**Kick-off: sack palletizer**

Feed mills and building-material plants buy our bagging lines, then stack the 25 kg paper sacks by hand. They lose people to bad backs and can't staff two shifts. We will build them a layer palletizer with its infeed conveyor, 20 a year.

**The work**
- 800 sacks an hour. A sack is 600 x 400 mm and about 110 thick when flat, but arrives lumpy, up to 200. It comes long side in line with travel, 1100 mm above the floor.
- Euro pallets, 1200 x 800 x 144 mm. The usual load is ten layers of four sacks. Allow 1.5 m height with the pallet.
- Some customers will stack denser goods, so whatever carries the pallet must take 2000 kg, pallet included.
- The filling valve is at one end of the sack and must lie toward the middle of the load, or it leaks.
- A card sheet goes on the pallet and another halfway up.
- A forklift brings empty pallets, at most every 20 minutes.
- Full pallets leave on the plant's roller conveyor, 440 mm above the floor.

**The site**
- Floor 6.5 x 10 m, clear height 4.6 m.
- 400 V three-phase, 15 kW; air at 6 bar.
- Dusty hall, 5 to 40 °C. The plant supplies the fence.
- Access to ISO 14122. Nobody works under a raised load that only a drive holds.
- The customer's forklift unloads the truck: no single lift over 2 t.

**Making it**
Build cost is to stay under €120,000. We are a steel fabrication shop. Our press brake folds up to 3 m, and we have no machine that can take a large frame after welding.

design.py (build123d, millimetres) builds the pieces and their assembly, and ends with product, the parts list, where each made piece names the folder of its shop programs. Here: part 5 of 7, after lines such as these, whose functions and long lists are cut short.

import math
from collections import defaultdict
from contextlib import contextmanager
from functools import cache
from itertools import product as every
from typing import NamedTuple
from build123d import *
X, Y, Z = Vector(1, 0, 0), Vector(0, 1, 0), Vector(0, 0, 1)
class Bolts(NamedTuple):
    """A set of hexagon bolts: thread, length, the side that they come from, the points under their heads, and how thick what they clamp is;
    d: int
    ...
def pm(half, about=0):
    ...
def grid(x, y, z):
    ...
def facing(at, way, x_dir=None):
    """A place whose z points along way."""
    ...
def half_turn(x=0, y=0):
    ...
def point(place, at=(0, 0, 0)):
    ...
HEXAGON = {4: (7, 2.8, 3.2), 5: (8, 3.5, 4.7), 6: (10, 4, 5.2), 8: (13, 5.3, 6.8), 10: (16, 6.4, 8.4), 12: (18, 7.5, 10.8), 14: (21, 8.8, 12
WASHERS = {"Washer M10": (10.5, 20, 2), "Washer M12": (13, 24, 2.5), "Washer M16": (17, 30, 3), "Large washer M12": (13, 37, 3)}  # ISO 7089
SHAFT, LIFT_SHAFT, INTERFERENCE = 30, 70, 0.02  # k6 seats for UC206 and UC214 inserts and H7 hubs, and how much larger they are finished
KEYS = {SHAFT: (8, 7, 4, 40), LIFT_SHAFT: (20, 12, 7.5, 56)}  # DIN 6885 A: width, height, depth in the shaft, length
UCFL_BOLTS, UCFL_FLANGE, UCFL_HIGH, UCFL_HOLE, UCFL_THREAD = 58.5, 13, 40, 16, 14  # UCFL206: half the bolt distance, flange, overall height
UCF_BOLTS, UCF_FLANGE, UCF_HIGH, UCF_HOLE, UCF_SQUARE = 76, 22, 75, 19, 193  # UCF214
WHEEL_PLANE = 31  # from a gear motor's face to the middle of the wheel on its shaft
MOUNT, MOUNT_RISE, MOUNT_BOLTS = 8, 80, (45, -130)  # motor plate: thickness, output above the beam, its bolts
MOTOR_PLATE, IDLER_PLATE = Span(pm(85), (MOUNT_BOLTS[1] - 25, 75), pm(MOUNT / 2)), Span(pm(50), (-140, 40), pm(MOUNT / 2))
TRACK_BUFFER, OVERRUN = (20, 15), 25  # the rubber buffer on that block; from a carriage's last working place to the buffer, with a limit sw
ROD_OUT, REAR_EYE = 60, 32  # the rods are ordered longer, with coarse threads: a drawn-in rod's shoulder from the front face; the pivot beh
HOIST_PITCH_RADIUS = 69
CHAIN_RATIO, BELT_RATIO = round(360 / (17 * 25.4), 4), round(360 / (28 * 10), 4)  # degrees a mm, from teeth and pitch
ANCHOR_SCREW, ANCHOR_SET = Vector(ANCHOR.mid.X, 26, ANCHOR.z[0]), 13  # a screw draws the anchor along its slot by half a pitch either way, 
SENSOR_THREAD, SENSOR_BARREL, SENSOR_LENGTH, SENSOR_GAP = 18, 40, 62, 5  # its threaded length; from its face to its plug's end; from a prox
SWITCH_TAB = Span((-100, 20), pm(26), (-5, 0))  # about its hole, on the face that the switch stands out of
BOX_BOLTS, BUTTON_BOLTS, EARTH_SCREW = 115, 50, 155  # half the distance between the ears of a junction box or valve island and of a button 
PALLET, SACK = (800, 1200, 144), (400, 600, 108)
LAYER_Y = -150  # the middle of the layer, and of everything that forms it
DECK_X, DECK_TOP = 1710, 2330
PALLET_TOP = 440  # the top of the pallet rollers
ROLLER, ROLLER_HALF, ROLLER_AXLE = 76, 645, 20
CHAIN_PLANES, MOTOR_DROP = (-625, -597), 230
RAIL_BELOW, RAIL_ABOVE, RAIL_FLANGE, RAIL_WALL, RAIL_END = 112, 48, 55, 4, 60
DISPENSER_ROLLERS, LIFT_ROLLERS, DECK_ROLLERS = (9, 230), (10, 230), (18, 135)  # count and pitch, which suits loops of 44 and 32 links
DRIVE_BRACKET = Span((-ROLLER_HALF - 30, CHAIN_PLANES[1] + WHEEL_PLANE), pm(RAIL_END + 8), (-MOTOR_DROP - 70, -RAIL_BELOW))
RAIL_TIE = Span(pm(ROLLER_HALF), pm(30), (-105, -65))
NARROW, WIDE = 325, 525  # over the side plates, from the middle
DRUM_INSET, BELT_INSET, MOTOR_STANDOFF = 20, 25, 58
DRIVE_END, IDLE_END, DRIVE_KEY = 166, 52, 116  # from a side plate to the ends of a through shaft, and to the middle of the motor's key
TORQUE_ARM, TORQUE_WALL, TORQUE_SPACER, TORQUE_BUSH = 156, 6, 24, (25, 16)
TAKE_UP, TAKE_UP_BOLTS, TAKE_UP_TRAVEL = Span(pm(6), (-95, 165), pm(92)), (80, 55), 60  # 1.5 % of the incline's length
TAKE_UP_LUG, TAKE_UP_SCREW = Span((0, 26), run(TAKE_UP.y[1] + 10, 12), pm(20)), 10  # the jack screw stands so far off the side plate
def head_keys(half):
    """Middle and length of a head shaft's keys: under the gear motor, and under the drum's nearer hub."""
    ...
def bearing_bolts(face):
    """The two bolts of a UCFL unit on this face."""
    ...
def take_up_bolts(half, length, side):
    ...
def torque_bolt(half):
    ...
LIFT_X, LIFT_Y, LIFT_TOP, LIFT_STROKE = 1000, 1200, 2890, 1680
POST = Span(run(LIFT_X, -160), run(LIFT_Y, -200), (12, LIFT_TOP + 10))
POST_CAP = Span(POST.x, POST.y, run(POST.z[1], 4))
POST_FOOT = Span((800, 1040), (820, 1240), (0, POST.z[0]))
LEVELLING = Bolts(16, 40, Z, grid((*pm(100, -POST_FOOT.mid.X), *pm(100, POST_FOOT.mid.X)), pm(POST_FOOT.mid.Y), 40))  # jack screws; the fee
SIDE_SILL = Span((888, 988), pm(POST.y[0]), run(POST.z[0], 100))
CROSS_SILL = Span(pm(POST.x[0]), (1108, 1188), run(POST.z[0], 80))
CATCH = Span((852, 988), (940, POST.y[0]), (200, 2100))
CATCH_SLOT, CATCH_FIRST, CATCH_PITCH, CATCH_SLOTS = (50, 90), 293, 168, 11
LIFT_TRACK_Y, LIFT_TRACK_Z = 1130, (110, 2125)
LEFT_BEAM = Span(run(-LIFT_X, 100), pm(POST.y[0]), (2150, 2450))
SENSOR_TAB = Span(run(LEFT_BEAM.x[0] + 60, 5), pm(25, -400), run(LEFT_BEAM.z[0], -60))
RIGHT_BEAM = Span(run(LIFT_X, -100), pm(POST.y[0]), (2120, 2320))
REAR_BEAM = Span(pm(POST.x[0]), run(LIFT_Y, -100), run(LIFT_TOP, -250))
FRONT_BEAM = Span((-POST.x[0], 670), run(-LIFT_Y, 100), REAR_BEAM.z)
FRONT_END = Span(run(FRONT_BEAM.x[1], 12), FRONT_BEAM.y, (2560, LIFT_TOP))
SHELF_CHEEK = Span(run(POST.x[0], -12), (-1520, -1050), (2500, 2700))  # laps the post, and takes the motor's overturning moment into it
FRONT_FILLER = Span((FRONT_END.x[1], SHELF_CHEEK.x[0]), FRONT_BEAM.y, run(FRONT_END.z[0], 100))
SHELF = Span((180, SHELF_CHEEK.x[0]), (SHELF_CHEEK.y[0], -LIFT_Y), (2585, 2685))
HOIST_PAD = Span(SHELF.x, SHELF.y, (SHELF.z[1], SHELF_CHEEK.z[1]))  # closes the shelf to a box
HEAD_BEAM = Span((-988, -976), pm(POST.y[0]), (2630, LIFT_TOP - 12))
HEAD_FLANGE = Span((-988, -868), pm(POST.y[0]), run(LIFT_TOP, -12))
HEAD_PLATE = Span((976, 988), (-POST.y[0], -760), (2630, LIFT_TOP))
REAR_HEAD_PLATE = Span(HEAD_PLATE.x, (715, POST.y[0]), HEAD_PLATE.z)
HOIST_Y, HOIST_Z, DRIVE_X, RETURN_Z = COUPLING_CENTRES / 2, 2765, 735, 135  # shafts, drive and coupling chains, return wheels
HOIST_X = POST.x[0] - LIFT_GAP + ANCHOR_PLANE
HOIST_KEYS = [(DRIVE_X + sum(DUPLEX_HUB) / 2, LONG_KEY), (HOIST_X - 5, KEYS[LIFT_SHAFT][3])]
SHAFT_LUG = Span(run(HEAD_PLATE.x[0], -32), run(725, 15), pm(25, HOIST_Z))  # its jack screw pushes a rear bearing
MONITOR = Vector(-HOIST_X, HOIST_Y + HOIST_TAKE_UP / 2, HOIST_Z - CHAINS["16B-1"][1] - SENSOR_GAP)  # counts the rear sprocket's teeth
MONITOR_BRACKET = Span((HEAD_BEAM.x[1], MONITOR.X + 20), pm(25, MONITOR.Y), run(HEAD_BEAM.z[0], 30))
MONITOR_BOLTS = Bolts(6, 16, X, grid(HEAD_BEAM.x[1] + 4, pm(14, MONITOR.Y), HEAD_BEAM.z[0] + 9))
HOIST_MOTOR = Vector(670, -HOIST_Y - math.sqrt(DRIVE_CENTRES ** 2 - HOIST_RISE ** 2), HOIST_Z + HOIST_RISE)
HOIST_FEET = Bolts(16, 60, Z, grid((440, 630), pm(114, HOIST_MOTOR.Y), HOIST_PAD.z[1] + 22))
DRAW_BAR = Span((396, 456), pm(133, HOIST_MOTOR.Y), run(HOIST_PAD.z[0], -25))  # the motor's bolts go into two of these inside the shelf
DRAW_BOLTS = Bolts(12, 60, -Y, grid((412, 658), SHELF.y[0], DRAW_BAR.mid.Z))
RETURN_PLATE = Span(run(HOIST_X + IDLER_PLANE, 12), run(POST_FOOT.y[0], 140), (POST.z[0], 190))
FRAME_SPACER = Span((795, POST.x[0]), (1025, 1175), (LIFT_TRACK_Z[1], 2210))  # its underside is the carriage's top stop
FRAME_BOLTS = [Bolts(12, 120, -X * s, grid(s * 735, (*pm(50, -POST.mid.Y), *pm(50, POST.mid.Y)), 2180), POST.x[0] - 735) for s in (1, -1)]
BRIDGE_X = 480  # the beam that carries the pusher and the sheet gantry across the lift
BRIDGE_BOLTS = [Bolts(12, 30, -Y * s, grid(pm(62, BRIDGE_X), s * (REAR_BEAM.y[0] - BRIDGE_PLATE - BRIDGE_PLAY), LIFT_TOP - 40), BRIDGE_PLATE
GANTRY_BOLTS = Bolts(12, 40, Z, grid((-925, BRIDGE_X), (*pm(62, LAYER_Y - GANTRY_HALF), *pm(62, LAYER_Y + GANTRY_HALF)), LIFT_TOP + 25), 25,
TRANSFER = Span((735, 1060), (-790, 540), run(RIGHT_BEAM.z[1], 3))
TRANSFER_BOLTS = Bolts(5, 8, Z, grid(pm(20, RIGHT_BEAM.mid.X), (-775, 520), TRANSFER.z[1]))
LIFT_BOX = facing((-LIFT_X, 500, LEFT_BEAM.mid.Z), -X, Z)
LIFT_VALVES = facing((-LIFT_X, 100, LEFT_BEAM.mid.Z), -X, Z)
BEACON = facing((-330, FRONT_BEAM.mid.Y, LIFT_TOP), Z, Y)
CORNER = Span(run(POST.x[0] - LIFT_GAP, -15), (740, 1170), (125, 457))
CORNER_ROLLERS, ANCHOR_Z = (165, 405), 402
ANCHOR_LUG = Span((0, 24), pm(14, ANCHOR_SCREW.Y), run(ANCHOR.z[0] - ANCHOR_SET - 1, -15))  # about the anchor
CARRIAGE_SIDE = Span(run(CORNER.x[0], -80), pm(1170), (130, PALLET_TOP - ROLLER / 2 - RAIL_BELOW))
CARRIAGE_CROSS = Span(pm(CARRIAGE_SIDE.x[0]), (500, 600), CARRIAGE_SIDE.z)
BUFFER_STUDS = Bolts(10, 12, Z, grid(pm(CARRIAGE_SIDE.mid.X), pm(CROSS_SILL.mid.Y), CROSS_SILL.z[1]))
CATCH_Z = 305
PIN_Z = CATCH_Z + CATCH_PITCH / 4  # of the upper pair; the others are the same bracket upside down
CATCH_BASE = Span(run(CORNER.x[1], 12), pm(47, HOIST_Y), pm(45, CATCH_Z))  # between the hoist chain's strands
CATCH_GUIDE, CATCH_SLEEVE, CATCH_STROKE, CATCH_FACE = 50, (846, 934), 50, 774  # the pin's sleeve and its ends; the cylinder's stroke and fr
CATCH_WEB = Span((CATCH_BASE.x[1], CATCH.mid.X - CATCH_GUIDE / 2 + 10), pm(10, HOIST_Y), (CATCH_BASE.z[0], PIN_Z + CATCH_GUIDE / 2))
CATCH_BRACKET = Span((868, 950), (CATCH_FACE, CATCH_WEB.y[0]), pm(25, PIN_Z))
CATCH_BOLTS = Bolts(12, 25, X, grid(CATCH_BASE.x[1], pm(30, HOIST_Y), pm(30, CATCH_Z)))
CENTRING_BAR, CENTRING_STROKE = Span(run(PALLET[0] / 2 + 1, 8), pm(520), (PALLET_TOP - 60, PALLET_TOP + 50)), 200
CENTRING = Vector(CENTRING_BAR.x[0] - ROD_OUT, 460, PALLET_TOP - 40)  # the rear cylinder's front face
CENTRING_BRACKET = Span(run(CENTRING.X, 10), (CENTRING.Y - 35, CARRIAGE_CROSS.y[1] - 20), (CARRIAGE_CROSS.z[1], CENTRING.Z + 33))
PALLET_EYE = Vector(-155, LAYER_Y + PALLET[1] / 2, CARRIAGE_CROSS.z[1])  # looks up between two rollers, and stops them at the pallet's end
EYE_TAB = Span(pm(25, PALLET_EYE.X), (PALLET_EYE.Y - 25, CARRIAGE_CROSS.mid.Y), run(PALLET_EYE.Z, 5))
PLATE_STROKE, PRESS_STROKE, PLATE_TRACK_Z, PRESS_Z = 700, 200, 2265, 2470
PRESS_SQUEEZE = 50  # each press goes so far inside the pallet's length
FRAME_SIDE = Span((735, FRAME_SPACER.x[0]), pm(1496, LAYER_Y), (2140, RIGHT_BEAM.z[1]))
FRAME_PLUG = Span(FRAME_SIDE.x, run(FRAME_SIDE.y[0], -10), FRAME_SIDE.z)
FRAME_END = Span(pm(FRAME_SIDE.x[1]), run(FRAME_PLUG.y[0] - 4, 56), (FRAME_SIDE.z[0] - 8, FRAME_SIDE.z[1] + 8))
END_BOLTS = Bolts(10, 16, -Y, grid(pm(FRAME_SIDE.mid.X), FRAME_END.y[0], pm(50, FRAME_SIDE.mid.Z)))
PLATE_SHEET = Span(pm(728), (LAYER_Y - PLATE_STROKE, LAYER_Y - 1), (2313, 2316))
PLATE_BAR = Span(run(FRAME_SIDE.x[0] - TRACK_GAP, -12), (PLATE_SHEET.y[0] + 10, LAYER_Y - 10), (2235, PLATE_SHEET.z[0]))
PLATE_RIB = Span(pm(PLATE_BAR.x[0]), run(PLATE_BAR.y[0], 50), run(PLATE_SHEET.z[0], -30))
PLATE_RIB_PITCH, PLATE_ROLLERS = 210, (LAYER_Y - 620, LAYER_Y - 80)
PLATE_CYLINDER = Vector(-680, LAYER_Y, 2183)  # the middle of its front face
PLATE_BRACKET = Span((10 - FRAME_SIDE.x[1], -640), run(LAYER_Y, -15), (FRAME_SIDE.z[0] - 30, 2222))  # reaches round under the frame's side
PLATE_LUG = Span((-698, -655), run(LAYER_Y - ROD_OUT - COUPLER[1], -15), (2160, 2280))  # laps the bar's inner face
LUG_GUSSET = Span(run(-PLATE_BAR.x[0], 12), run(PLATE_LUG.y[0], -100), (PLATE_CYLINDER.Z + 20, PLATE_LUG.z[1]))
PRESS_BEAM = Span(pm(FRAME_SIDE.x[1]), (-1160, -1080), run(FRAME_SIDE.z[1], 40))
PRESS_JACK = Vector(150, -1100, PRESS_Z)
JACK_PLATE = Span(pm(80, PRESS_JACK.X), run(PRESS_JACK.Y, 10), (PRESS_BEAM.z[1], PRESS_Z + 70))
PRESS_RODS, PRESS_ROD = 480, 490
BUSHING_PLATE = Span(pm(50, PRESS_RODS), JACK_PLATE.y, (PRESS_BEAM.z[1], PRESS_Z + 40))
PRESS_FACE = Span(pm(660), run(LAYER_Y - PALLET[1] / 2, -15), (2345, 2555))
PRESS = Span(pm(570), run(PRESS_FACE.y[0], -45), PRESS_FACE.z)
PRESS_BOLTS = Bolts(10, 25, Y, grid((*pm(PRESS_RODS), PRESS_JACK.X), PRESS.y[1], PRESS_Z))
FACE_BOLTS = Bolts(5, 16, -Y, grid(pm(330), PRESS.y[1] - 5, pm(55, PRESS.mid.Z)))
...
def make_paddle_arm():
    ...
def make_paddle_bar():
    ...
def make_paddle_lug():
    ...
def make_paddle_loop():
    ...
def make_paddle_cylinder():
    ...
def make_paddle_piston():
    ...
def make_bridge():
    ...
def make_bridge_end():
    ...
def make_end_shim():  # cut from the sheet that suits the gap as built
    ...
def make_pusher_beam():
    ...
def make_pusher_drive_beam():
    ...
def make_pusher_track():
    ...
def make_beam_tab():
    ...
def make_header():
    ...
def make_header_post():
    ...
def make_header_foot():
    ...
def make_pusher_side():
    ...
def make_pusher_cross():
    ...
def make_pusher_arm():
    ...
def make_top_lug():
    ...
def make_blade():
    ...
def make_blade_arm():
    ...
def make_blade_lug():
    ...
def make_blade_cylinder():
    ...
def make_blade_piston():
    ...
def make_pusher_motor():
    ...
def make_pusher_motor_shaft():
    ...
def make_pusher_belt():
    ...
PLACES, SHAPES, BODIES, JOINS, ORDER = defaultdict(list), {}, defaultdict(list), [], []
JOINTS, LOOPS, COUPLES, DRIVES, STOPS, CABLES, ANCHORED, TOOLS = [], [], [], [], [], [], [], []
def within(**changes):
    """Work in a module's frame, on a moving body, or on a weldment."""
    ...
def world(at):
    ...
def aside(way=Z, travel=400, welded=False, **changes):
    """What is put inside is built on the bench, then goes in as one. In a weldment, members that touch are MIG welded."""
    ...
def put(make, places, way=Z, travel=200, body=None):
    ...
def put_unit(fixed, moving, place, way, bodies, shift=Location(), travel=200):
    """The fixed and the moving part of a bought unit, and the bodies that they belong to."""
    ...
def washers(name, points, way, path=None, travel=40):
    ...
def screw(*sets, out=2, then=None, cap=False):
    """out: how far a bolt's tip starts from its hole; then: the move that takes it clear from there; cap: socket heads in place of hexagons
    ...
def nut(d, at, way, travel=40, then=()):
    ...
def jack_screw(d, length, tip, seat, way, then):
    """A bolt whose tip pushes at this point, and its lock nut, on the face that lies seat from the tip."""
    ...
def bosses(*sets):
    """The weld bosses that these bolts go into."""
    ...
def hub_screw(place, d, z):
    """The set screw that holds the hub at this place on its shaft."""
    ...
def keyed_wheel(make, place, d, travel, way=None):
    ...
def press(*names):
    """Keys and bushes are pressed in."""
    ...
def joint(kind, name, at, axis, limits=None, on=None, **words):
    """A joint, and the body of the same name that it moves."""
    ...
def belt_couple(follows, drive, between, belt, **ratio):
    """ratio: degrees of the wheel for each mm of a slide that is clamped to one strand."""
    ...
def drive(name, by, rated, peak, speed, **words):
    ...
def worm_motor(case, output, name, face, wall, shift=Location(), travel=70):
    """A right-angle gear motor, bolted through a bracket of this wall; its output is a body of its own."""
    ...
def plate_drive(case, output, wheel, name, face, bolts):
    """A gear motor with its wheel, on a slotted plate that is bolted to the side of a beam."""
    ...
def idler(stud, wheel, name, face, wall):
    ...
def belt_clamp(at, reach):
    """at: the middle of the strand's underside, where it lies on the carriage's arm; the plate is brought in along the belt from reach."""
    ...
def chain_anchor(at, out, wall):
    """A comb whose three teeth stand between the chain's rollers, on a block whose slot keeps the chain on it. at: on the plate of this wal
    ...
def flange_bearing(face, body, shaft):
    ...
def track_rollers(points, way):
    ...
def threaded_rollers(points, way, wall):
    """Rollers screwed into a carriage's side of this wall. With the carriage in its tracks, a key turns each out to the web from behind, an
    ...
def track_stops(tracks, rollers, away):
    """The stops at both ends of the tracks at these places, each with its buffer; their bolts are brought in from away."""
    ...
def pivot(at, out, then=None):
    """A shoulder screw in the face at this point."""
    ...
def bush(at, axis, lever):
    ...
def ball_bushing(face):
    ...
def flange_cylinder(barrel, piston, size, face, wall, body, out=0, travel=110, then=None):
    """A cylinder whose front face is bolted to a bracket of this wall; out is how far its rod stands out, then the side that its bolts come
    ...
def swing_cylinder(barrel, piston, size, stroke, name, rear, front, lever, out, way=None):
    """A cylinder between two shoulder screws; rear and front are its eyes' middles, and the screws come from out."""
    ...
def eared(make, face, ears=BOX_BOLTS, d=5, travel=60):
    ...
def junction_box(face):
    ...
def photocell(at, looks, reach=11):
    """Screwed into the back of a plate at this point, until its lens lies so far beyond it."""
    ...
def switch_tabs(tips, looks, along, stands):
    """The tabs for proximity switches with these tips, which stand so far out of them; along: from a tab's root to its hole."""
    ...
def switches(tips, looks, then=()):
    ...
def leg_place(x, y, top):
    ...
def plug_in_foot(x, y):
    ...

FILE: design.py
def conveyor_frame(rollers, rail, other_rail=None, other_above=RAIL_ABOVE):
    """Two rails, their ties and the motor's bracket, as members of a weldment."""
    stations = roller_stations(rollers)
    put(rail, rail_span(rollers).at)
    put(make_rail_tie, RAIL_TIE.moved_to(y=(stations[0] - 420, stations[-1])))
    put(other_rail or rail, half_turn() * rail_span(rollers, other_above).at)
    put(make_drive_bracket, Pos(0, stations[0]) * DRIVE_BRACKET.at, -Z, 20)


def roller_bed(name, rollers, chain, guard, case, output, rated, speed, **words):
    """The rollers, a chain loop from each to the next, the motor under the first, and the guard. Gives the shells."""
    stations, shells = roller_stations(rollers), []
    face = facing((DRIVE_BRACKET.x[1], stations[0], -MOTOR_DROP), -X, -Y)
    motor = worm_motor(case, output, name, face, 5)
    with within(body=name):
        sprocket = keyed_wheel(make_roller_sprocket, face * Pos(0, 0, WHEEL_PLANE), SHAFT, 46)
    joint("hinge", name, face.position, -X)
    drive(name, motor, rated, 2 * rated, speed, **words)
    for k, y in enumerate(stations, 1):
        shells.append(put_unit(make_roller_axle, make_roller_shell, facing((0, y, 0), X), Z, (None, f"{name} {k}"), travel=100)[1])
        joint("hinge", f"{name} {k}", (0, y, 0), -X)
    screw(axle_bolts(rollers, -1), axle_bolts(rollers, 1), out=55)
    belt_couple(f"{name} 1", name, (shells[0], sprocket), put(make_roller_chain, facing((CHAIN_PLANES[1], stations[0], 0), X, -Z), "wound"))
    for k, y in enumerate(stations[:-1]):
        belt_couple(f"{name} {k + 2}", f"{name} {k + 1}", (shells[k + 1], shells[k]), put(chain, facing((CHAIN_PLANES[k % 2], y, 0), X, -Y), "wound"))
    put(guard, guard_span(rollers).at, Z, 30)
    screw(guard_bolts(rollers))
    return shells


def side_fittings(half, length):
    """What is welded into a belt conveyor's side plates: the bosses of the head bearings, the take-up plates and the torque arm, and the take-ups' lugs."""
    for side in (-1, 1):
        bosses(bearing_bolts(facing((side * half, 0, 0), X * side, Z)), take_up_bolts(half, length, side))
    bosses(torque_bolt(half))
    put(make_take_up_lug, Pos(half, -length) * TAKE_UP_LUG.at, Z)
    put(make_take_up_lug, Pos(-half, -length) * Rot(0, 180, 0) * TAKE_UP_LUG.at, Z)


def shaft_key(x):
    return put(make_key, Pos(x, 0, SHAFT / 2 - KEYS[SHAFT][2]), Z, 20)


def drum(half, y, driven, way, body):
    """A drum on its through shaft; gives both."""
    shell, *shafts = {NARROW: (make_narrow_drum, make_narrow_tail_shaft, make_narrow_head_shaft), WIDE: (make_wide_drum, make_wide_tail_shaft, make_wide_head_shaft)}[half]
    with aside(way, 220, frame=Pos(0, y), body=body):
        shaft = put(shafts[driven], Pos())
        keys = [shaft_key(head_keys(half)[1][0])] if driven else []
        shell = put(shell, Pos(), X, 2 * half + IDLE_END)
    press(shaft, shell, *keys)
    return shell, shaft


def belt_conveyor(name, belt, half, length, motor_way, case, sleeve, rated, peak, sense=1):
    """Drums, bearings, take-ups, belt and shaft-mounted gear motor, on a frame that stands. Gives the belt."""
    tail, wall = f"{name} tail", TAKE_UP.size[0]
    head_drum, drive_shaft = drum(half, 0, True, Y, name)
    tail_drum, tail_shaft = drum(half, -length, False, [-Y * 20, Z * 300], tail)
    for side in (-1, 1):
        out = X * side
        flange_bearing(facing((side * half, 0, 0), out, Z), name, drive_shaft)
        put(make_take_up_plate, Pos(side * (half + wall / 2), -length) * TAKE_UP.at, out, 70)
        screw(take_up_bolts(half, length, side))
        flange_bearing(facing((side * (half + wall), -length, 0), out, Z), tail, tail_shaft)
        jack_screw(10, 100, Vector(side * (half + TAKE_UP_SCREW), TAKE_UP.y[1] - length, 0), TAKE_UP_LUG.y[1] - TAKE_UP.y[1], Y, X * side * 60)
    with within(body=name):
        press(drive_shaft, shaft_key(head_keys(half)[0][0]))
    band = put(belt, facing((0, 0, 0), X, -Y), "wound")
    face, arm_x = facing((-half - MOTOR_STANDOFF, 0, 0), X, motor_way), TORQUE_WALL / 2 - half - MOTOR_STANDOFF
    put(make_torque_spacer, facing((-half, -TORQUE_ARM, 0), -X), -X)
    with aside(-X, 140):
        arm = put(make_torque_arm, facing((arm_x, 0, 0), X, -Y) * Pos((TORQUE_ARM + 22 - 60) / 2, 0))
        press(put(make_torque_bush, facing((arm_x, -TORQUE_ARM, 0), X), X, 20), arm)
        motor = worm_motor(case, sleeve, name, face, TORQUE_WALL, Rot(0, 0, 0 if motor_way == Z else 180))
    screw(torque_bolt(half))
    press(drive_shaft, motor[1])
    joint("hinge", name, (0, 0, 0), -X * sense)
    joint("hinge", tail, (0, -length, 0), -X * sense)
    belt_couple(tail, name, (tail_drum, head_drum), band)
    drive(name, motor, rated, peak, 320, brake=True)
    return band


def rest(prop, *supports):
    JOINS.extend([prop, support, "rests"] for support in supports)


@contextmanager
def goods(name, at, way=Z, travel=150):
    joint("slide", name, at, way, (0, travel), loose=True)
    with within(body=name):
        yield


def stop(name, at, *between):
    STOPS.append({"joint": name, "at": at, "between": list(between)})


def opposite(places):
    """These places, and the same on the other side of the lift."""
    return [*places, *(half_turn() * place for place in places)]


def lift_frame():
    with aside(welded=True):
        ANCHORED.extend(put(make_post_foot, POST_FOOT.across(0, 0)))
        posts = opposite(POST.across(y=0))
        put(make_lift_post, [posts[0], posts[1], posts[3]])
        put(make_duct_post, posts[2])
        put(make_return_plate, [*RETURN_PLATE.across(x=0), *(half_turn() * p for p in RETURN_PLATE.across(x=0))])
        put(make_side_sill, SIDE_SILL.across(x=0))
        put(make_cross_sill, CROSS_SILL.across(y=0))
        put(make_catch_channel, [*CATCH.across(x=0), *(half_turn() * p for p in CATCH.across(x=0))])
        for make, y in zip((make_mast_profile, make_lift_track), pm(LIFT_TRACK_Y)):
            put(make, [facing((side * POST.x[0], y, sum(LIFT_TRACK_Z) / 2), Z, Y * side) for side in (-1, 1)])
        put(make_left_beam, LEFT_BEAM.at)
        put(make_sensor_tab, SENSOR_TAB.at, -Z)
        put(make_right_beam, RIGHT_BEAM.at)
        put(make_rear_beam, REAR_BEAM.at)
        put(make_front_beam, FRONT_BEAM.at)
        put(make_front_end, FRONT_END.at)
        put(make_shelf_cheek, SHELF_CHEEK.at)
        put(make_front_filler, FRONT_FILLER.at)
        put(make_motor_shelf, SHELF.at, -Y)
        put(make_hoist_pad, HOIST_PAD.at)
        put(make_head_beam, HEAD_BEAM.at)
        put(make_head_flange, HEAD_FLANGE.at)
        put(make_head_plate, HEAD_PLATE.at)
        put(make_rear_head_plate, REAR_HEAD_PLATE.at)
        put(make_shaft_lug, SHAFT_LUG.across(x=0), -Y)
        put(make_post_cap, POST_CAP.across(0, 0))
        bosses(*FRAME_BOLTS, *BRIDGE_BOLTS, BUFFER_STUDS)
    screw(LEVELLING)
    put(make_buffer, [Pos(at) for at in BUFFER_STUDS.points], Z, 20)
    photocell((SENSOR_TAB.x[0], SENSOR_TAB.mid.Y, SENSOR_TAB.mid.Z), X)
    junction_box(LIFT_BOX)
    eared(make_valve_island, LIFT_VALVES)
    eared(make_beacon, BEACON, BUTTON_BOLTS)


def lift():
    """Carriage, pallet centring, catches and hoist."""
    corners = [(sx, sy) for sy in (-1, 1) for sx in (-1, 1)]
    strands = [Vector(sx * CORNER.x[1], sy * HOIST_Y + HOIST_PITCH_RADIUS, ANCHOR_Z) for sx, sy in corners]
    returns = [idler(make_idler_sprocket_stud, make_idler_sprocket, f"return wheel {k}", facing((sx * RETURN_PLATE.x[0], sy * HOIST_Y, RETURN_Z), -X * sx), 12) for k, (sx, sy) in enumerate(corners, 1)]
    joint("slide", "lift", (0, 0, PALLET_TOP), Z, (0, LIFT_STROKE), after={"front plate": 700, "rear plate": 700})
    conveyor = Pos(0, 0, PALLET_TOP - ROLLER / 2)
    with aside([Z * 2010, -Y * 3000], body="lift"):
        with aside(welded=True):
            sides = put(make_carriage_side, CARRIAGE_SIDE.across(x=0))
            put(make_carriage_cross, CARRIAGE_CROSS.across(y=0))
            put(make_corner_plate, [*CORNER.across(x=0), *(half_turn() * p for p in CORNER.across(x=0))])
            put(make_anchor_lug, [Pos(at) * Rot(0, 0, 180 * (at.X < 0)) * Pos(0, -2 * ANCHOR_SCREW.Y * (at.X < 0)) * ANCHOR_LUG.at for at in strands])
            with within(frame=conveyor):
                conveyor_frame(LIFT_ROLLERS, make_lift_rail)
            put(make_centring_bracket, [CENTRING_BRACKET.at, half_turn(CENTRING_BRACKET.mid.X) * CENTRING_BRACKET.at])
            put(make_eye_tab, EYE_TAB.at)
            for side in (-1, 1):
                track_rollers(grid(side * CORNER.x[1], pm(LIFT_TRACK_Y), CORNER_ROLLERS), X * side)
        photocell(PALLET_EYE, Z)
        for y in pm(CENTRING.Y):
            cylinder = flange_cylinder(make_centring_cylinder, make_centring_piston, 40, facing((CENTRING.X, y, CENTRING.Z), X), 10, "centring", then=Z * 300)
        joint("slide", "centring", CENTRING, X, (0, CENTRING_STROKE))
        drive("centring", cylinder, 1000, 1260, 200)  # both cylinders together
        with within(frame=conveyor):
            roller_bed("lift rollers", LIFT_ROLLERS, make_roller_chain, make_lift_guard, make_roller_motor, make_roller_motor_shaft, 110, 280, brake=True)
        with within(body="centring"):
            put(make_centring_bar, CENTRING_BAR.at, [X * 40, Z * 200])
            for y in pm(CENTRING.Y):
                nut(12, (CENTRING_BAR.x[1], y, CENTRING.Z), X, 30, [Z * 200])
    with within(body="lift"):
        for k, (sx, sy) in enumerate(corners, 1):
            with within(frame=Pos(0, 0, CATCH_Z) * Rot(180 * (sy < 0), 180 * (sx < 0), 0) * Pos(0, 0, -CATCH_Z)):
                face = facing((CATCH.mid.X, CATCH_FACE, PIN_Z), Y)
                with aside(X):
                    with aside(welded=True):
                        put(make_catch_base, CATCH_BASE.at)
                        put(make_catch_web, CATCH_WEB.at, X)
                        put(make_catch_guide, facing((CATCH.mid.X, CATCH_SLEEVE[0], PIN_Z), Y), X)
                        put(make_catch_bracket, CATCH_BRACKET.at, -Y)
                    catch = flange_cylinder(make_catch_cylinder, make_catch_piston, 32, face, 5, f"catch {k}", then=X * 200)
                    put(make_catch_pin, face * Pos(0, 0, ROD_OUT), Y, 110, f"catch {k}")
                screw(CATCH_BOLTS)
                joint("slide", f"catch {k}", face.position, Y, (0, CATCH_STROKE), **({"after": {"lift": CATCH_PITCH / 2}} if sx == sy else {}))
                drive(f"catch {k}", catch, 60, 400, 300)
        anchors = [chain_anchor(at, X * sx, CORNER.size[0]) for at, (sx, _) in zip(strands, corners)]
        for at, (sx, sy) in zip(strands, corners):
            screw(Bolts(10, 60, -Z, [at + Vector(sx * ANCHOR_SCREW.X, ANCHOR_SCREW.Y, ANCHOR_LUG.z[0])]), out=82, then=-Y * sy * 300, cap=True)
    stop("lift", 0, sides[0], "Buffer-3")
    TOOLS.append({"on": sides[0], "at": [0, LAYER_Y, PALLET_TOP], "payload_kg": 2000})

    wheels, duplex = {}, {}
    for sy, name, way in ((-1, "front shaft", [Y * 400, X * 2500]), (1, "rear shaft", [-Z * 130, -Y * 400, X * 2500])):
        with aside(way, frame=Pos(0, sy * HOIST_Y, HOIST_Z)):
            with within(body=name):
                shaft = put(make_hoist_shaft, Pos())
                for sx in (-1, 1):
                    for x, (seat, _), key, make, found in zip((DRIVE_X, HOIST_X), HOIST_KEYS, (make_duplex_key, make_hoist_key), (make_duplex_sprocket, make_hoist_sprocket), (duplex, wheels)):
                        if found is wheels or sx < 0 or sy < 0:
                            press(shaft, put(key, Pos(sx * seat, 0, LIFT_SHAFT / 2 - KEYS[LIFT_SHAFT][2]), Z, 20))
                            found[sx, sy] = keyed_wheel(make, facing((sx * x, 0, 0), X * sx, Z), LIFT_SHAFT, 340)
            for sx in (-1, 1):
                press(shaft, put_unit(make_hoist_bearing, make_hoist_insert, facing((sx * HEAD_PLATE.x[0], 0, 0), -X * sx), X * sx, (None, name), travel=80)[1])
        for sx in (-1, 1):
            heads = grid(sx * (HEAD_PLATE.x[0] - UCF_FLANGE), pm(UCF_BOLTS, sy * HOIST_Y), pm(UCF_BOLTS, HOIST_Z))
            screw(Bolts(16, 55, -X * sx, heads, washer="Washer M16"), out=32, then=-Y * sy * 300)
            seats = [Vector(sx * HEAD_PLATE.x[1], at.Y, at.Z) for at in heads]
            washers("Washer M16", seats, X * sx)
            for at in seats:
                nut(16, at + X * sx * WASHERS["Washer M16"][2], X * sx)
        joint("hinge", name, (0, sy * HOIST_Y, HOIST_Z), X)
    for x in pm(SHAFT_LUG.mid.X):
        tip = Vector(x, HOIST_Y - UCF_SQUARE / 2, HOIST_Z)
        jack_screw(16, 100, tip, tip.Y - SHAFT_LUG.y[0], -Y, -X * x / 4)
    with aside([-Z * 100, -Y * 30]):
        put(make_monitor_bracket, MONITOR_BRACKET.at)
        switches([MONITOR], Z)
    screw(MONITOR_BOLTS, then=X * 200 - Y * 300)
    between_feet = sum(at.X for at in HOIST_FEET.points) / 4
    for turn in (Pos(2 * between_feet, 0, 2 * DRAW_BAR.mid.Z) * Rot(0, 180, 0), Location()):
        put(make_draw_bar, turn * DRAW_BAR.at, -X, 520)
    screw(DRAW_BOLTS)
    face = facing(HOIST_MOTOR, X, Z)
    with aside():
        motor = put_unit(make_hoist_motor, make_hoist_motor_shaft, face, Z, (None, "hoist motor"))
        with within(body="hoist motor"):
            pinion = keyed_wheel(make_duplex_sprocket, face * Pos(0, 0, DRIVE_X - HOIST_MOTOR.X) * Rot(180, 0, 0), LIFT_SHAFT, 130, X)
    screw(HOIST_FEET)
    joint("hinge", "hoist motor", HOIST_MOTOR, X)
    drive("lift", motor, 27000, 43000, 186, brake=True)

    chains = [put(make_hoist_chain, facing((sx * HOIST_X, sy * HOIST_Y, HOIST_Z), X, -Z), "wound") for sx, sy in corners]
    to_motor = Vector(0, HOIST_MOTOR.Y + HOIST_Y, HOIST_MOTOR.Z - HOIST_Z).normalized()
    belt_couple("front shaft", "lift", (wheels[1, -1], anchors[1]), chains[1], ratio=CHAIN_RATIO)
    belt_couple("hoist motor", "front shaft", (pinion, duplex[1, -1]), put(make_drive_chain, facing((DRIVE_X, -HOIST_Y, HOIST_Z), X, to_motor), "wound"))
    belt_couple("rear shaft", "front shaft", (duplex[-1, 1], duplex[-1, -1]), put(make_coupling_chain, facing((-DRIVE_X, -HOIST_Y, HOIST_Z), X, Y), "wound"))
    for k, corner in enumerate(corners):
        belt_couple(f"return wheel {k + 1}", "front shaft" if corner[1] < 0 else "rear shaft", (returns[k], wheels[corner]), chains[k])

def drop_plates():
    ends = {"front": Location(), "rear": half_turn(y=LAYER_Y)}
    with aside(-Y, 3200):
        with aside(welded=True):
            put(make_frame_side, FRAME_SIDE.across(x=0))
            for bolts in FRAME_BOLTS:
                put(make_frame_sleeve, [facing(at, -bolts.way) for at in bolts.points], bolts.way, 80)
            for turn in ends.values():
                with within(frame=turn):
                    put(make_frame_plug, FRAME_PLUG.across(x=0), -Y)
                    put(make_plate_bracket, PLATE_BRACKET.at, X)
                    put(make_plate_track, facing((FRAME_SIDE.x[0], LAYER_Y, PLATE_TRACK_Z), -Y, Z), -X)
                    put(make_press_beam, PRESS_BEAM.at)
                    put(make_jack_plate, JACK_PLATE.at)
                    put(make_bushing_plate, BUSHING_PLATE.across(x=0))
            put(make_stop_pad, STOP_PAD.across(y=LAYER_Y))
        for end, turn in ends.items():
            name = f"{end} plate"
            with within(frame=turn):
                cylinder = flange_cylinder(make_plate_cylinder, make_plate_piston, 63, facing(PLATE_CYLINDER, -Y), PLATE_BRACKET.size[1], name)
                put(make_rod_coupler, facing(PLATE_CYLINDER - Y * ROD_OUT, -Y), -Y, 40, name)
                joint("slide", name, (0, LAYER_Y, PLATE_TRACK_Z), -Y, (0, PLATE_STROKE))
                drive(name, cylinder, 1500, 1870, 600)
        for end, turn in ends.items():
            with within(frame=turn):
                with within(body=f"{end} plate"):
                    with aside(-Y, 1600):
                        with aside(welded=True):
                            put(make_plate_bar, PLATE_BAR.across(x=0))
                            put(make_plate_rib, PLATE_RIB.moved_to(y=[PLATE_RIB.mid.Y + k * PLATE_RIB_PITCH for k in range(4)]))
                            put(make_plate_lug, PLATE_LUG.at, -Z)
                            put(make_lug_gusset, LUG_GUSSET.at, -Z)
                            put(make_drop_plate, PLATE_SHEET.at)
                        for side in (-1, 1):
                            threaded_rollers(grid(side * PLATE_BAR.x[1], PLATE_ROLLERS, PLATE_TRACK_Z), X * side, PLATE_BAR.size[0])
                    nut(16, (PLATE_CYLINDER.X, PLATE_LUG.y[0], PLATE_CYLINDER.Z), -Y)
                put(make_frame_end, FRAME_END.at, -Y)
                screw(END_BOLTS)
    for place in FRAME_SPACER.across(0, 0):
        spacer = put(make_frame_spacer, place, Y * math.copysign(1, place.position.Y), 300)
    stop("lift", LIFT_STROKE, "Corner plate-3", spacer)
    screw(*FRAME_BOLTS, then=-Z * 300)
    with aside([Z * 30, X * 500], welded=True):
        put(make_stop_foot, STOP_FOOT.across(y=LAYER_Y))
        put(make_stop_strut, STOP_STRUT.across(y=LAYER_Y))
        put(make_back_stop, BACK_STOP.at, X)
    screw(STRUT_BOLTS, then=X * 150)

    for end, turn in ends.items():
        name = f"{end} press"
        with within(frame=turn):
            face = facing(PRESS_JACK, Y, -X)
            for x in pm(PRESS_RODS):
                ball_bushing(facing((x, BUSHING_PLATE.y[1], PRESS_Z), Y))
            jack = worm_motor(make_press_jack, make_press_ram, name, face, 10, Pos(0, 0, PRESS.y[1] - 5 - PRESS_JACK.Y), 360)
            with within(body=name):
                put(make_press_rod, [facing((x, PRESS.y[1] - 5, PRESS_Z), Y) for x in pm(PRESS_RODS)], -Y, PRESS_ROD + 40)
                with aside([Y * 45, Z * 600]):
                    put(make_press_plate, PRESS.at)
                    put(make_press_face, PRESS_FACE.at, Y)
                    screw(FACE_BOLTS)
                screw(PRESS_BOLTS, out=20)
            joint("slide", name, PRESS_JACK, Y, (-PRESS_STROKE, PRESS_SQUEEZE))
            drive(name, jack, 1000, 2000, 200, brake=True)


def mirrored(at, side):
    return Vector(at.X, STACK.Y + side * (STACK.Y - at.Y), at.Z)


def stagger(side):
    return Pos(0, 0, ARM_STAGGER * (side > 0))


def on_arm(span, side):
    """A member's place on the near arm (side -1), or turned over into its mirror image on the far one."""
    if side < 0:
        return span.at
    turn = Rot(0, 0, 180) if thin_axis(span) == 0 else Rot(0, 0, 0) if span.size[1] < 15 else Rot(180, 0, 0)
    return span.across(y=STACK.Y)[1] * turn


def dispenser():
    arms = {-1: "near arm", 1: "far arm"}
    tracks = [facing((FORK_TRACK_X, y, sum(FORK_RUN) / 2), Z, -X * side) for y, side in zip(BETWEEN_COLUMNS, arms)]
    with aside(-Y, 2500):
        with aside(welded=True):
            near, far = COLUMN.across(y=COLUMN_MIDDLE)
            put(make_valve_column, near)
            put(make_column, far)
            ANCHORED.extend(put(make_anchor_tab, ANCHOR_TAB.across(y=COLUMN_MIDDLE), X))
            for make, span in ((make_column_sill, COLUMN_SILL), (make_column_beam, COLUMN_BEAM), (make_base_cross, BASE_CROSS)):
                put(make, span.at, -X)
            for make, span in ((make_column_cap, COLUMN_CAP), (make_base_beam, BASE_BEAM), (make_base_cap, BASE_CAP), (make_base_tab, BASE_TAB)):
                put(make, span.across(y=COLUMN_MIDDLE))
            put(make_base_gusset, [facing((COLUMN.x[0], y, BASE_BEAM.z[1]), Y, -X) for y in pm(COLUMN_MIDDLE - COLUMN.y[0] - 16, COLUMN_MIDDLE)])
            put(make_fork_track, tracks, -X)
            put(make_idler_plate, facing((FORK_MOTOR.X + MOUNT / 2, FORK_MOTOR.Y, FORK_IDLER_Z), X, Y) * IDLER_PLATE.at, X)
            switch_tabs(FORK_SWITCHES, -X, Y, 20)
            bosses(FORK_MOTOR_BOLTS, STRAP_BOLTS)
        joint("slide", "forks", (FORK_TRACK_X, COLUMN_MIDDLE, FORK_ROLLERS[0]), Z, (-FORK_OVERRUN, FORK_LIFT + FORK_OVERRUN))
        with aside([-Z * 412, -X * 1500], body="forks"):
            with aside(welded=True):
                put(make_fork_tube, FORK_TUBE.at)
                put(make_fork_side, FORK_SIDE.across(y=COLUMN_MIDDLE))
                put(make_arm_bracket, [stagger(side) * on_arm(ARM_BRACKET, side) for side in arms], -X)
                put(make_fork_hanger, FORK_HANGER.at, X)
                put(make_shaft_stay, SHAFT_STAY.at, -X)
            for side in arms:
                threaded_rollers(grid(FORK_TRACK_X, COLUMN_MIDDLE + side * (COLUMN_MIDDLE - FORK_SIDE.y[0]), FORK_ROLLERS), Y * side, FORK_SIDE.size[1])
            for z, way in zip(FORK_SHAFTS, (-Z, Z)):
                with aside(way):
                    put(make_fork_shaft, facing((FORK_SHAFT_X, COLUMN_MIDDLE, z), Y))
                    for (side, name), y in every(arms.items(), BLOCKS):
                        put(make_linear_block, facing(mirrored(Vector(ARM_BACK.x[1], y, z), side), X, Z), Y * side, 800, name)
            for y, side in zip(FORK_SPAN, arms):
                washers("Washer M16", grid(FORK_SHAFT_X, y, FORK_SHAFTS), -Y * side, -X, 80)
            screw(*SHAFT_BOLTS)
            for side, name in arms.items():
                face = stagger(side) * facing(mirrored(ARM_CYLINDER, side), Y * side)
                drive(name, flange_cylinder(make_arm_cylinder, make_arm_piston, 40, face, 10, name, ARM_STROKE, 477.5), 500, 630, 150)
                joint("slide", name, (FORK_SHAFT_X, STACK.Y, FORK_SHAFTS[0]), -Y * side, (0, ARM_STROKE))
            anchor = chain_anchor(FORK_ANCHOR, X, FORK_HANGER.size[0])
        track_stops(tracks, FORK_RUN, -X)
        switches(FORK_SWITCHES, -X)
        for place in BASE_TAB.moved_to(y=pm(COLUMN_MIDDLE - BASE_TAB.mid.Y, COLUMN_MIDDLE), z=0):
            put(make_levelling_foot, place, -Z)
            nut(12, point(place, Z * BASE_TAB.z[1]), Z, 100)

        with aside([-X * 70, Z * 150, -X * 2000]):
            with aside(welded=True):
                with within(frame=Pos(PALLET_CONVEYOR)):
                    conveyor_frame(DISPENSER_ROLLERS, make_pallet_rail)
                put(make_conveyor_leg, CONVEYOR_LEG.moved_to(pm(CONVEYOR_LEG.mid.X), CONVEYOR_LEGS), -Z)
                put(make_eye_bar, EYE_BAR.at)
            for y in PALLET_EYES:
                photocell((STACK.X, y, EYE_BAR.z[0]), Z)
            feet = CONVEYOR_LEG.moved_to(pm(CONVEYOR_LEG.mid.X), CONVEYOR_LEGS[::-1], 0)  # each is anchored to the floor through its hole once it is level
            for foot in feet:
                with aside(-Z):
                    put(make_levelling_foot, foot)
                    if foot is feet[-1]:
                        nut(12, point(foot, Z * (BASE_STRAP.z[0] - HEXAGON[12][2])), Z, 100)
                        put(make_base_strap, BASE_STRAP.at)
                        nut(12, point(foot, Z * BASE_STRAP.z[1]), Z, 80)
                    nut(12, point(foot, Z * (CONVEYOR_LEG.z[0] - HEXAGON[12][2])), Z, 60)
            with within(frame=Pos(PALLET_CONVEYOR)):
                roller_bed("pallet rollers", DISPENSER_ROLLERS, make_roller_chain, make_pallet_guard, make_roller_motor, make_roller_motor_shaft, 110, 280, brake=True)
            put(make_pallet_guide, PALLET_GUIDE.at)
            screw(GUIDE_BOLTS)
            for at in GUIDE_BOLTS.points:
                nut(8, at - Z * (PALLET_GUIDE.size[2] + RAIL_WALL), -Z, 15, [X * 100])
        screw(STRAP_BOLTS, then=X * 300)

        for side, name in arms.items():
            with within(body=name):
                with aside([Y * side * 28, -X * 100, Z * 700], welded=True):
                    put(make_arm_web, on_arm(ARM_WEB, side))
                    put(make_arm_flange, [Pos(0, 0, z) * on_arm(ARM_FLANGE, side) for z in (0, ARM_WEB.size[2] - ARM_FLANGE.size[2])], Y * side)
                    put(make_arm_rib, [Pos(x, 0) * on_arm(ARM_RIB, side) for x in ARM_RIBS], Y * side)
                    tine = put(make_tine, [Pos(x, 0) * on_arm(TINE, side) for x in (0, 2 * (STACK.X - TINE.mid.X))], -Y * side)[0]
                    put(make_arm_back, on_arm(ARM_BACK, side), X)
                    put(make_stack_guide if side < 0 else make_far_stack_guide, on_arm(STACK_GUIDE, side))
                    put(make_arm_lug, stagger(side) * on_arm(ARM_LUG, side), X)
                    if side < 0:
                        put(make_arm_stop, ARM_STOP.at, X)
                screw(ARM_BOLTS._replace(points=[mirrored(at, side) for at in ARM_BOLTS.points]))
                nut(12, point(stagger(side), mirrored(Vector(ARM_CYLINDER.X, ARM_LUG.y[0], ARM_CYLINDER.Z), side)), Y * side, 18, [X * 70, Z * 260])
            TOOLS.append({"on": tine, "at": list(mirrored(Vector(STACK.X, TINE.mid.Y, TINE.z[1]), side)), "payload_kg": 90})
        with aside(-Y, HANDWHEEL_SCREW, body="forks"):
            nut(16, (HANDWHEEL.X, FORK_SIDE.y[0], HANDWHEEL.Z), -Y)
            put(make_handwheel, facing(HANDWHEEL, -Y), -Y, HANDWHEEL_SCREW)

        motor, sprocket = plate_drive(make_fork_motor, make_fork_motor_shaft, make_fork_sprocket, "fork motor", facing(FORK_MOTOR, X, -Y), FORK_MOTOR_BOLTS)
        wheel = idler(make_idler_sprocket_stud, make_idler_sprocket, "fork idler", facing((FORK_MOTOR.X + MOUNT, FORK_MOTOR.Y, FORK_IDLER_Z), X), MOUNT)
        chain = put(make_fork_chain, facing(FORK_MOTOR + X * WHEEL_PLANE, X, -Z), "wound")
        belt_couple("fork motor", "forks", (sprocket, anchor), chain, ratio=CHAIN_RATIO)
        belt_couple("fork idler", "fork motor", (wheel, sprocket), chain)
        drive("forks", motor, 4270, 8000, 100, brake=True)
        junction_box(COLUMN_BOX)
        eared(make_valve_island, COLUMN_VALVES)
        eared(make_air_inlet, AIR_INLET, BUTTON_BOLTS)
        eared(make_stop_button, COLUMN_STOP, BUTTON_BOLTS)
        with goods("lowest pallet", STACK):
            put(make_pallet, Pos(STACK), Z, 1100)
            with goods("pallet stack", STACK + Z * PALLET[2], Z, FORK_LIFT):
                pallets = [put(make_pallet, Pos(STACK + Z * k * PALLET[2]), Z, 1100) for k in range(1, EMPTY_PALLETS)]
        for upper, lower in zip(pallets[1:], pallets):
            rest(upper, lower)


def gusset(at, first, second):
    put(make_gusset, facing(at, first.cross(second), first), first.cross(second), 60)


def deck():
    """Legs, beams and the frame of the roller deck as one weldment on plug-in feet; then what runs in it."""
    row_frame = Pos(ROW_DECK) * Rot(0, 0, 180)
    legs = [(x, y) for inner, y in zip(INNER_LEGS, DECK_ROWS) for x in (inner, OUTER_LEGS)]
    with aside(welded=True):
        put(make_deck_leg, [leg_place(x, y, DECK_CROSS.z[0]) for x, y in legs])
        for make, y in zip((make_deck_cross, make_header_cross, make_ladder_cross), DECK_ROWS):
            put(make, DECK_CROSS.moved_to(y=y))
        for x, out in zip(DECK_CROSS.x, (-X, X)):
            put(make_tube_cap, [facing(at + out * 1.5, out) for at in grid(x, DECK_ROWS, DECK_CROSS.mid.Z)], out, 20)
        put(make_tray_stub, TRAY_STUB.at)
        for make, bay in zip((make_long_deck_beam, make_short_deck_beam), DECK_BAYS):
            put(make, bay.moved_to(x=DECK_SIDES))
        bosses(HEADER_BOLTS, PLATFORM_BOLTS, LADDER_BOLTS, PORTAL_BOLTS)
        for x, y in zip(INNER_LEGS, DECK_ROWS):
            gusset((x + TUBE / 2, y - 25, DECK_CROSS.z[0]), X, -Z)
            gusset((OUTER_LEGS - TUBE / 2, y - 25, DECK_CROSS.z[0]), -Z, -X)
        gusset(((INNER_LEGS[0] + DECK_SIDES[0]) / 2, DECK_BAYS[0].y[0], DECK_CROSS.z[0]), Y, -Z)
        put(make_stool, STOOL.moved_to(DECK_SIDES, STOOL_ROWS))
        put(make_stool_cap, STOOL_CAP.moved_to(DECK_SIDES, STOOL_ROWS))
        put(make_skirt, SKIRT.at, -X)
        with within(frame=row_frame):
            conveyor_frame(DECK_ROLLERS, make_deck_rail, make_low_deck_rail, DECK_EDGE)
            put(make_row_stop, ROW_STOP.at, -Y)
            put(make_roller_ear, ROLLER_EAR.across(x=0), Y)
    for x, y in legs:
        plug_in_foot(x, y)
    with within(frame=row_frame):
        roller_bed("deck rollers", DECK_ROLLERS, make_deck_chain, make_deck_guard, make_deck_motor, make_deck_motor_shaft, 44, 840)
        photocell((0, ROW_STOP.y[0], ROW_EYE), Y, ROW_STOP.size[1] - 1)
    with aside([-Y * 60, Z * 1500]):
        portal()
        turner()
    screw(PORTAL_BOLTS, then=-X * 30)
    with within(frame=row_frame):
        put_unit(make_transfer_axle, make_transfer_roller, facing(TRANSFER_AXLE, X), Z, (None, "transfer roller"), travel=100)
        screw(*(Bolts(8, 20, X * side, [TRANSFER_AXLE + X * side * ROLLER_EAR.x[1]]) for side in (-1, 1)))
        joint("hinge", "transfer roller", TRANSFER_AXLE, -X)


def portal():
    """The turner's portal with the frame of the top belt, and that belt."""
    with aside(welded=True):
        put(make_portal_foot, PORTAL_FOOT.across(DECK_X, TURNER.Y))
        *posts, last = PORTAL_POST.across(DECK_X, TURNER.Y)
        put(make_portal_post, posts)
        put(make_button_post, last)
        put(make_portal_cross, PORTAL_CROSS.moved_to(y=PORTAL_ROWS, z=BELT_BEARER_TOP - TUBE / 2))
        with within(frame=Pos(TOP_BELT)):
            put(make_top_belt_side, TOP_SIDE.across(x=0))
            put(make_top_bed, TOP_BED.at)
            side_fittings(WIDE, TOP_BELT_LENGTH)
        put(make_portal_panel, PORTAL_PANEL.across(x=DECK_X))
        put(make_portal_side, PORTAL_SIDE.across(x=DECK_X))
        put(make_portal_cross, PORTAL_CROSS.at)
        put(make_portal_rear_cross, PORTAL_CROSS.moved_to(y=PORTAL_ROWS[1]))
        for y in PORTAL_ROWS:
            gusset((PORTAL_CROSS.x[0], y - 25, PORTAL_CROSS.z[0]), X, -Z)
            gusset((PORTAL_CROSS.x[1], y - 25, PORTAL_CROSS.z[0]), -Z, -X)
        for x in DECK_SIDES:
            gusset((x, PORTAL_SIDE.y[1], PORTAL_CROSS.z[0]), -Y, -Z)
        put(make_tube_cap, [Pos(at) for at in grid(DECK_SIDES, PORTAL_ROWS, PORTAL_TOP - 1.5)])
        switch_tabs([HOME_SWITCH], -Z, -Y, PORTAL_CROSS.z[0] - SWITCH_TAB.size[2] - HOME_SWITCH.Z)
        put(make_turner_plate, Pos(TURNER.X, TURNER.Y) * TURNER_PLATE.at)
    with within(frame=Pos(TOP_BELT)):
        belt_conveyor("top belt", make_top_belt, WIDE, TOP_BELT_LENGTH, -Z, make_belt_motor, make_belt_motor_sleeve, 85, 170)
    photocell((PORTAL_PANEL.x[0], TURNER.Y, PORTAL_PANEL.z[1] - 20), X)
    photocell((2 * DECK_X - PORTAL_PANEL.x[0], TURNER.Y, PORTAL_PANEL.z[1] - 20), -X)
    switches([HOME_SWITCH], -Z, [X * 300])
    junction_box(PORTAL_BOX)
    eared(make_valve_island, PORTAL_VALVES)
    eared(make_stop_button, PLATFORM_STOP, BUTTON_BOLTS)

def platform():
    """It hangs on two cross beams, and its ladder stands on the floor."""
    stiles = (POST_ENDS[0], STEP_STILE.mid.Y)
    with aside([Z * 2, X * 1200], welded=True):
        ANCHORED.extend(put(make_ladder_foot, [Pos(POST_LINES[1], y) * LADDER_FOOT.at for y in stiles]))
        put(make_step_stile, STEP_STILE.moved_to(y=stiles[0]))
        put(make_gate_stile, STEP_STILE.at)
        put(make_step, STEP.moved_to(z=[FLOOR.z[1] * k / STEPS - STEP.z[1] for k in range(1, STEPS + 1)]), X)
        put(make_stringer, STRINGER.across(x=FLOOR.mid.X))
        pitch = (FLOOR.size[1] - FLOOR_BEARER.size[1]) / (FLOOR_BEARERS - 1)
        put(make_floor_bearer, FLOOR_BEARER.moved_to(y=[FLOOR_BEARER.mid.Y + k * pitch for k in range(FLOOR_BEARERS)]))
        put(make_platform_floor, FLOOR.at)
        put(make_rail_post, [*RAIL_POST.moved_to(POST_LINES[0], POST_ENDS), *RAIL_POST.moved_to(POST_LINES[1], ((stiles[1] + POST_ENDS[1]) / 2, POST_ENDS[1]))])
        put(make_inner_toe_plate, INNER_TOE.at)
        put(make_end_toe_plate, END_TOE.across(y=FLOOR.mid.Y))
        put(make_outer_toe_plate, OUTER_TOE.at)
        put(make_end_knee_rail, END_KNEE.moved_to(y=POST_ENDS))
        put(make_knee_rail, KNEE.at)
        put(make_end_rail, END_RAIL.moved_to(y=POST_ENDS))
        put(make_top_rail, TOP_RAIL.at)
        put(make_hanging_tab, [Pos(at.X, at.Y) * Rot(0, 0, 180 * (at.Y < FLOOR.mid.Y)) * HANGING_TAB.at for at in PLATFORM_BOLTS.points])
    screw(PLATFORM_BOLTS)
    _, leaf = put_unit(make_gate_hinge, make_gate_leaf, Pos(GATE), [-X * 200, Y * 100], (None, "gate"))
    screw(GATE_BOLTS)
    joint("hinge", "gate", GATE, -Z, (0, GATE_SWING), holds_by="hand")
    stop("gate", 0, leaf, "Step stile-1")


def rear_ladder():
    with aside([Z * 2, Y * 600], welded=True):
        ANCHORED.extend(put(make_ladder_foot, [Pos(at.X, STILE.mid.Y) * Rot(0, 0, 90) * LADDER_FOOT.at for at in LADDER_BOLTS.points]))
        put(make_ladder_stile, STILE.across(x=RUNG.mid.X))
        put(make_ladder_rung, RUNG.moved_to(z=RUNGS), Y)
        put(make_ladder_tab, [Pos(at.X, at.Y) * LADDER_TAB.at for at in LADDER_BOLTS.points], -Y)
    screw(LADDER_BOLTS)


def turner():
    with within(frame=Pos(TURNER.X, TURNER.Y)):
        joint("hinge", "turner", (0, 0, PORTAL_TOP), Z, (0, 180))
        lower, upper = facing((0, 0, TURNER_PLATE.z[0]), -Z, Y), facing((0, 0, TURNER_PLATE.z[1]), Z, X)
        with aside([-Z * (SPINDLE_JOURNAL + 45), -Y * 900]):  # the lower bearing is pressed on at the bench, with the anvil under the spindle
            with aside(welded=True, body="turner"):
                head = put(make_turner_disc, Pos(0, 0, sum(DISC_Z) / 2))
                spindle = put(make_spindle, facing((0, 0, SPINDLE_SHOULDER), X, Z))
                put(make_turner_flag, Pos(TURNER_HOME.X, TURNER_HOME.Y, DISC_Z[1]))
                put(make_cheek, CHEEK.across(y=0), -Z)
                put(make_hanging_lug, [HANGING_LUG.at, half_turn() * HANGING_LUG.at], -Z)
            inserts = [put_unit(make_flange_bearing, make_bearing_insert, lower, Z, (None, "turner"))[1]]
        screw(bearing_bolts(lower), out=120, then=X * 900)
        inserts.append(put_unit(make_flange_bearing, make_bearing_insert, upper, Z, (None, "turner"))[1])
        screw(bearing_bolts(upper), out=80)
        with within(body="turner"):
            collar_z = TURNER_PLATE.z[1] + UCFL_HIGH
            put(make_shaft_collar, facing((0, 0, collar_z), Z, Y))
            hub_screw(Pos(0, 0, collar_z), SHAFT, 8)
            key = put(make_key, facing((SHAFT / 2 - KEYS[SHAFT][2], 0, SPINDLE_SHOULDER + SPINDLE_KEY[0]), X, Z), X, 20)
        put(make_motor_stool, MOTOR_STOOL.at)
        screw(STOOL_BOLTS)
        motor = put_unit(make_turner_motor, make_turner_motor_sleeve, Pos(0, 0, MOTOR_STOOL.z[1]), Z, (None, "turner"))
        screw(*(TURNER_BOLTS._replace(points=TURNER_BOLTS.points[k::2]) for k in (0, 1)))
        press(spindle, key, motor[1], *inserts)
        drive("turner", motor, 120, 240, 200, brake=True)
        TOOLS.append({"on": head, "at": world((0, 0, PADDLE.Z)), "payload_kg": 50})
        for name, turn in (("right paddle", Location()), ("left paddle", half_turn())):
            with within(frame=turn, body="turner"):
                joint("hinge", name, PADDLE_PIVOT, -Y, PADDLE_SWING)
                with aside([X * 80, Y * 900 * (1 if name == "left paddle" else -1)], body=name):
                    with aside(welded=True):
                        put(make_paddle_loop, facing(PADDLE, X, Y))
                        arms = put(make_paddle_arm, PADDLE_ARM.across(y=0))
                        put(make_paddle_bar, PADDLE_BAR.at, X)
                        put(make_paddle_lug, PADDLE_LUG.at, -X)
                    for side, arm in zip((1, -1), arms):
                        bush(PADDLE_PIVOT + Y * side * PADDLE_ARM.mid.Y, Y * side, arm)
                for side in (-1, 1):
                    pivot(PADDLE_PIVOT + Y * side * CHEEK.y[1], Y * side)
                drive(name, swing_cylinder(make_paddle_cylinder, make_paddle_piston, 50, PADDLE_STROKE, name, *PADDLE_PINS, name, -Y, [-Z * 55, -X * 33, Y * 900]), 90, 110, 200)


def forming_deck():
    with aside(X, 1500):
        deck()
        platform()
        with within(body="turner"), goods("sack in turner", (TURNER.X, TURNER.Y, DECK_TOP), Y, 50):
            put(make_sack, Pos(TURNER.X, TURNER.Y, DECK_TOP), -Y, 900)
    put(make_transfer_plate, TRANSFER.at, [Z * 280, -X * 400])
    screw(TRANSFER_BOLTS, out=40)


def pusher():
    tracks = [facing((sum(PUSHER_RUN) / 2, LAYER_Y + side * 500, PUSHER_TRACK_Z), X * side, Z) for side in (-1, 1)]
    with aside([Z * 5, -X * 100], welded=True):
        put(make_header_foot, HEADER_FOOT.moved_to(y=DECK_ROWS[1:]))
        put(make_header_post, HEADER_POST.moved_to(y=DECK_ROWS[1:]))
        put(make_header, HEADER.at)
        bosses(TAB_BOLTS)
    screw(HEADER_BOLTS, then=Y * 100)
    joint("slide", "pusher", (BLADE_X, LAYER_Y, PUSHER_TRACK_Z), -X, (BLADE_X - BLADE_TRAVEL[1] - OVERRUN, BLADE_X - BLADE_TRAVEL[0] + OVERRUN), after={"front press": -PRESS_STROKE, "rear press": -PRESS_STROKE})
    with aside(travel=700):
        with aside(welded=True):
            put(make_bridge, BRIDGE.at)
            put(make_bridge_end, [BRIDGE_END.at, half_turn(BRIDGE_X) * BRIDGE_END.at])
            put(make_pusher_drive_beam, PUSHER_BEAM.at, X)
            put(make_pusher_beam, PUSHER_BEAM.across(y=LAYER_Y)[1], X)
            put(make_beam_tab, BEAM_TAB.across(y=LAYER_Y), -Z)
            put(make_pusher_track, tracks)
            put(make_idler_plate, facing((PUSHER_WHEELS[0], PUSHER_BEAM.y[1] + MOUNT / 2, PUSHER_BELT_Z), -Y) * IDLER_PLATE.at, Y)
            switch_tabs(PUSHER_SWITCHES, Y, Z, PUSHER_BEAM.y[0] - LAYER_Y - PUSHER_SIDE.y[1] - SENSOR_GAP - SWITCH_TAB.size[2])
            bosses(PUSHER_MOTOR_BOLTS, GANTRY_BOLTS._replace(points=[at for at in GANTRY_BOLTS.points if at.X == BRIDGE_X]))
        with aside(X, 1500, frame=Pos(BLADE_X, LAYER_Y), body="pusher"):
            with aside(welded=True):
                sides = put(make_pusher_side, PUSHER_SIDE.across(y=0))
                put(make_pusher_cross, PUSHER_CROSS.moved_to(x=(PUSHER_CROSS.mid.X, PUSHER_REAR)))
                put(make_top_lug, [Pos(0, y) * TOP_LUG.at for y in BLADE_CYLINDERS])
                put(make_pusher_arm, PUSHER_ARM.at, Y)
            for side in (-1, 1):
                threaded_rollers(grid(PUSHER_ROLLERS, side * PUSHER_SIDE.y[1], PUSHER_TRACK_Z), Y * side, PUSHER_SIDE.size[1])
            joint("hinge", "blade", BLADE_HINGE, -Y, (0, BLADE_SWING))
            with aside(-Z, body="blade"):
                with aside(welded=True):
                    put(make_blade, BLADE.at)
                    arms = put(make_blade_arm, BLADE_ARM.across(y=0), X)
                    put(make_blade_lug, [Pos(0, y) * BLADE_LUG.at for y in BLADE_CYLINDERS], X)
                for side, arm in zip((1, -1), arms):
                    bush(BLADE_HINGE + Y * side * BLADE_ARM.mid.Y, Y * side, arm)
            for side in (-1, 1):
                pivot(BLADE_HINGE + Y * side * PUSHER_SIDE.y[0], -Y * side)
            for name, y in zip(("near blade", "far blade"), BLADE_CYLINDERS):
                cylinder = swing_cylinder(make_blade_cylinder, make_blade_piston, 63, BLADE_STROKE, name, *(pin + Y * y for pin in BLADE_PINS), "blade", -Y)
            drive("blade", cylinder, 420, 510, 130)  # both cylinders together
        track_stops(tracks, PUSHER_RUN, Z)
        switches(PUSHER_SWITCHES, Y)
    put(make_end_shim, [END_SHIM.at, half_turn(BRIDGE_X) * END_SHIM.at], Z, 100)
    screw(*BRIDGE_BOLTS, then=-Z * 200)
    screw(TAB_BOLTS)
    motor, pulley = plate_drive(make_pusher_motor, make_pusher_motor_shaft, make_toothed_pulley, "pusher motor", facing(PUSHER_MOTOR, -Y, -X), PUSHER_MOTOR_BOLTS)
    wheel = idler(make_idler_pulley_stud, make_idler_pulley, "pusher idler", facing((PUSHER_WHEELS[0], PUSHER_BEAM.y[1], PUSHER_BELT_Z), -Y), MOUNT)
    belt = put(make_pusher_belt, facing((PUSHER_WHEELS[0], PUSHER_BELT_Y, PUSHER_BELT_Z), -Y), "wound")
    with within(body="pusher"):
        clamp = belt_clamp(Vector(BLADE_X + PUSHER_ARM.mid.X, PUSHER_BELT_Y, PUSHER_ARM.z[1]), 300)
    belt_couple("pusher motor", "pusher", (pulley, clamp), belt, ratio=-BELT_RATIO)
    belt_couple("pusher idler", "pusher motor", (wheel, pulley), belt)
    drive("pusher", motor, 1400, 2800, 640, brake=True)
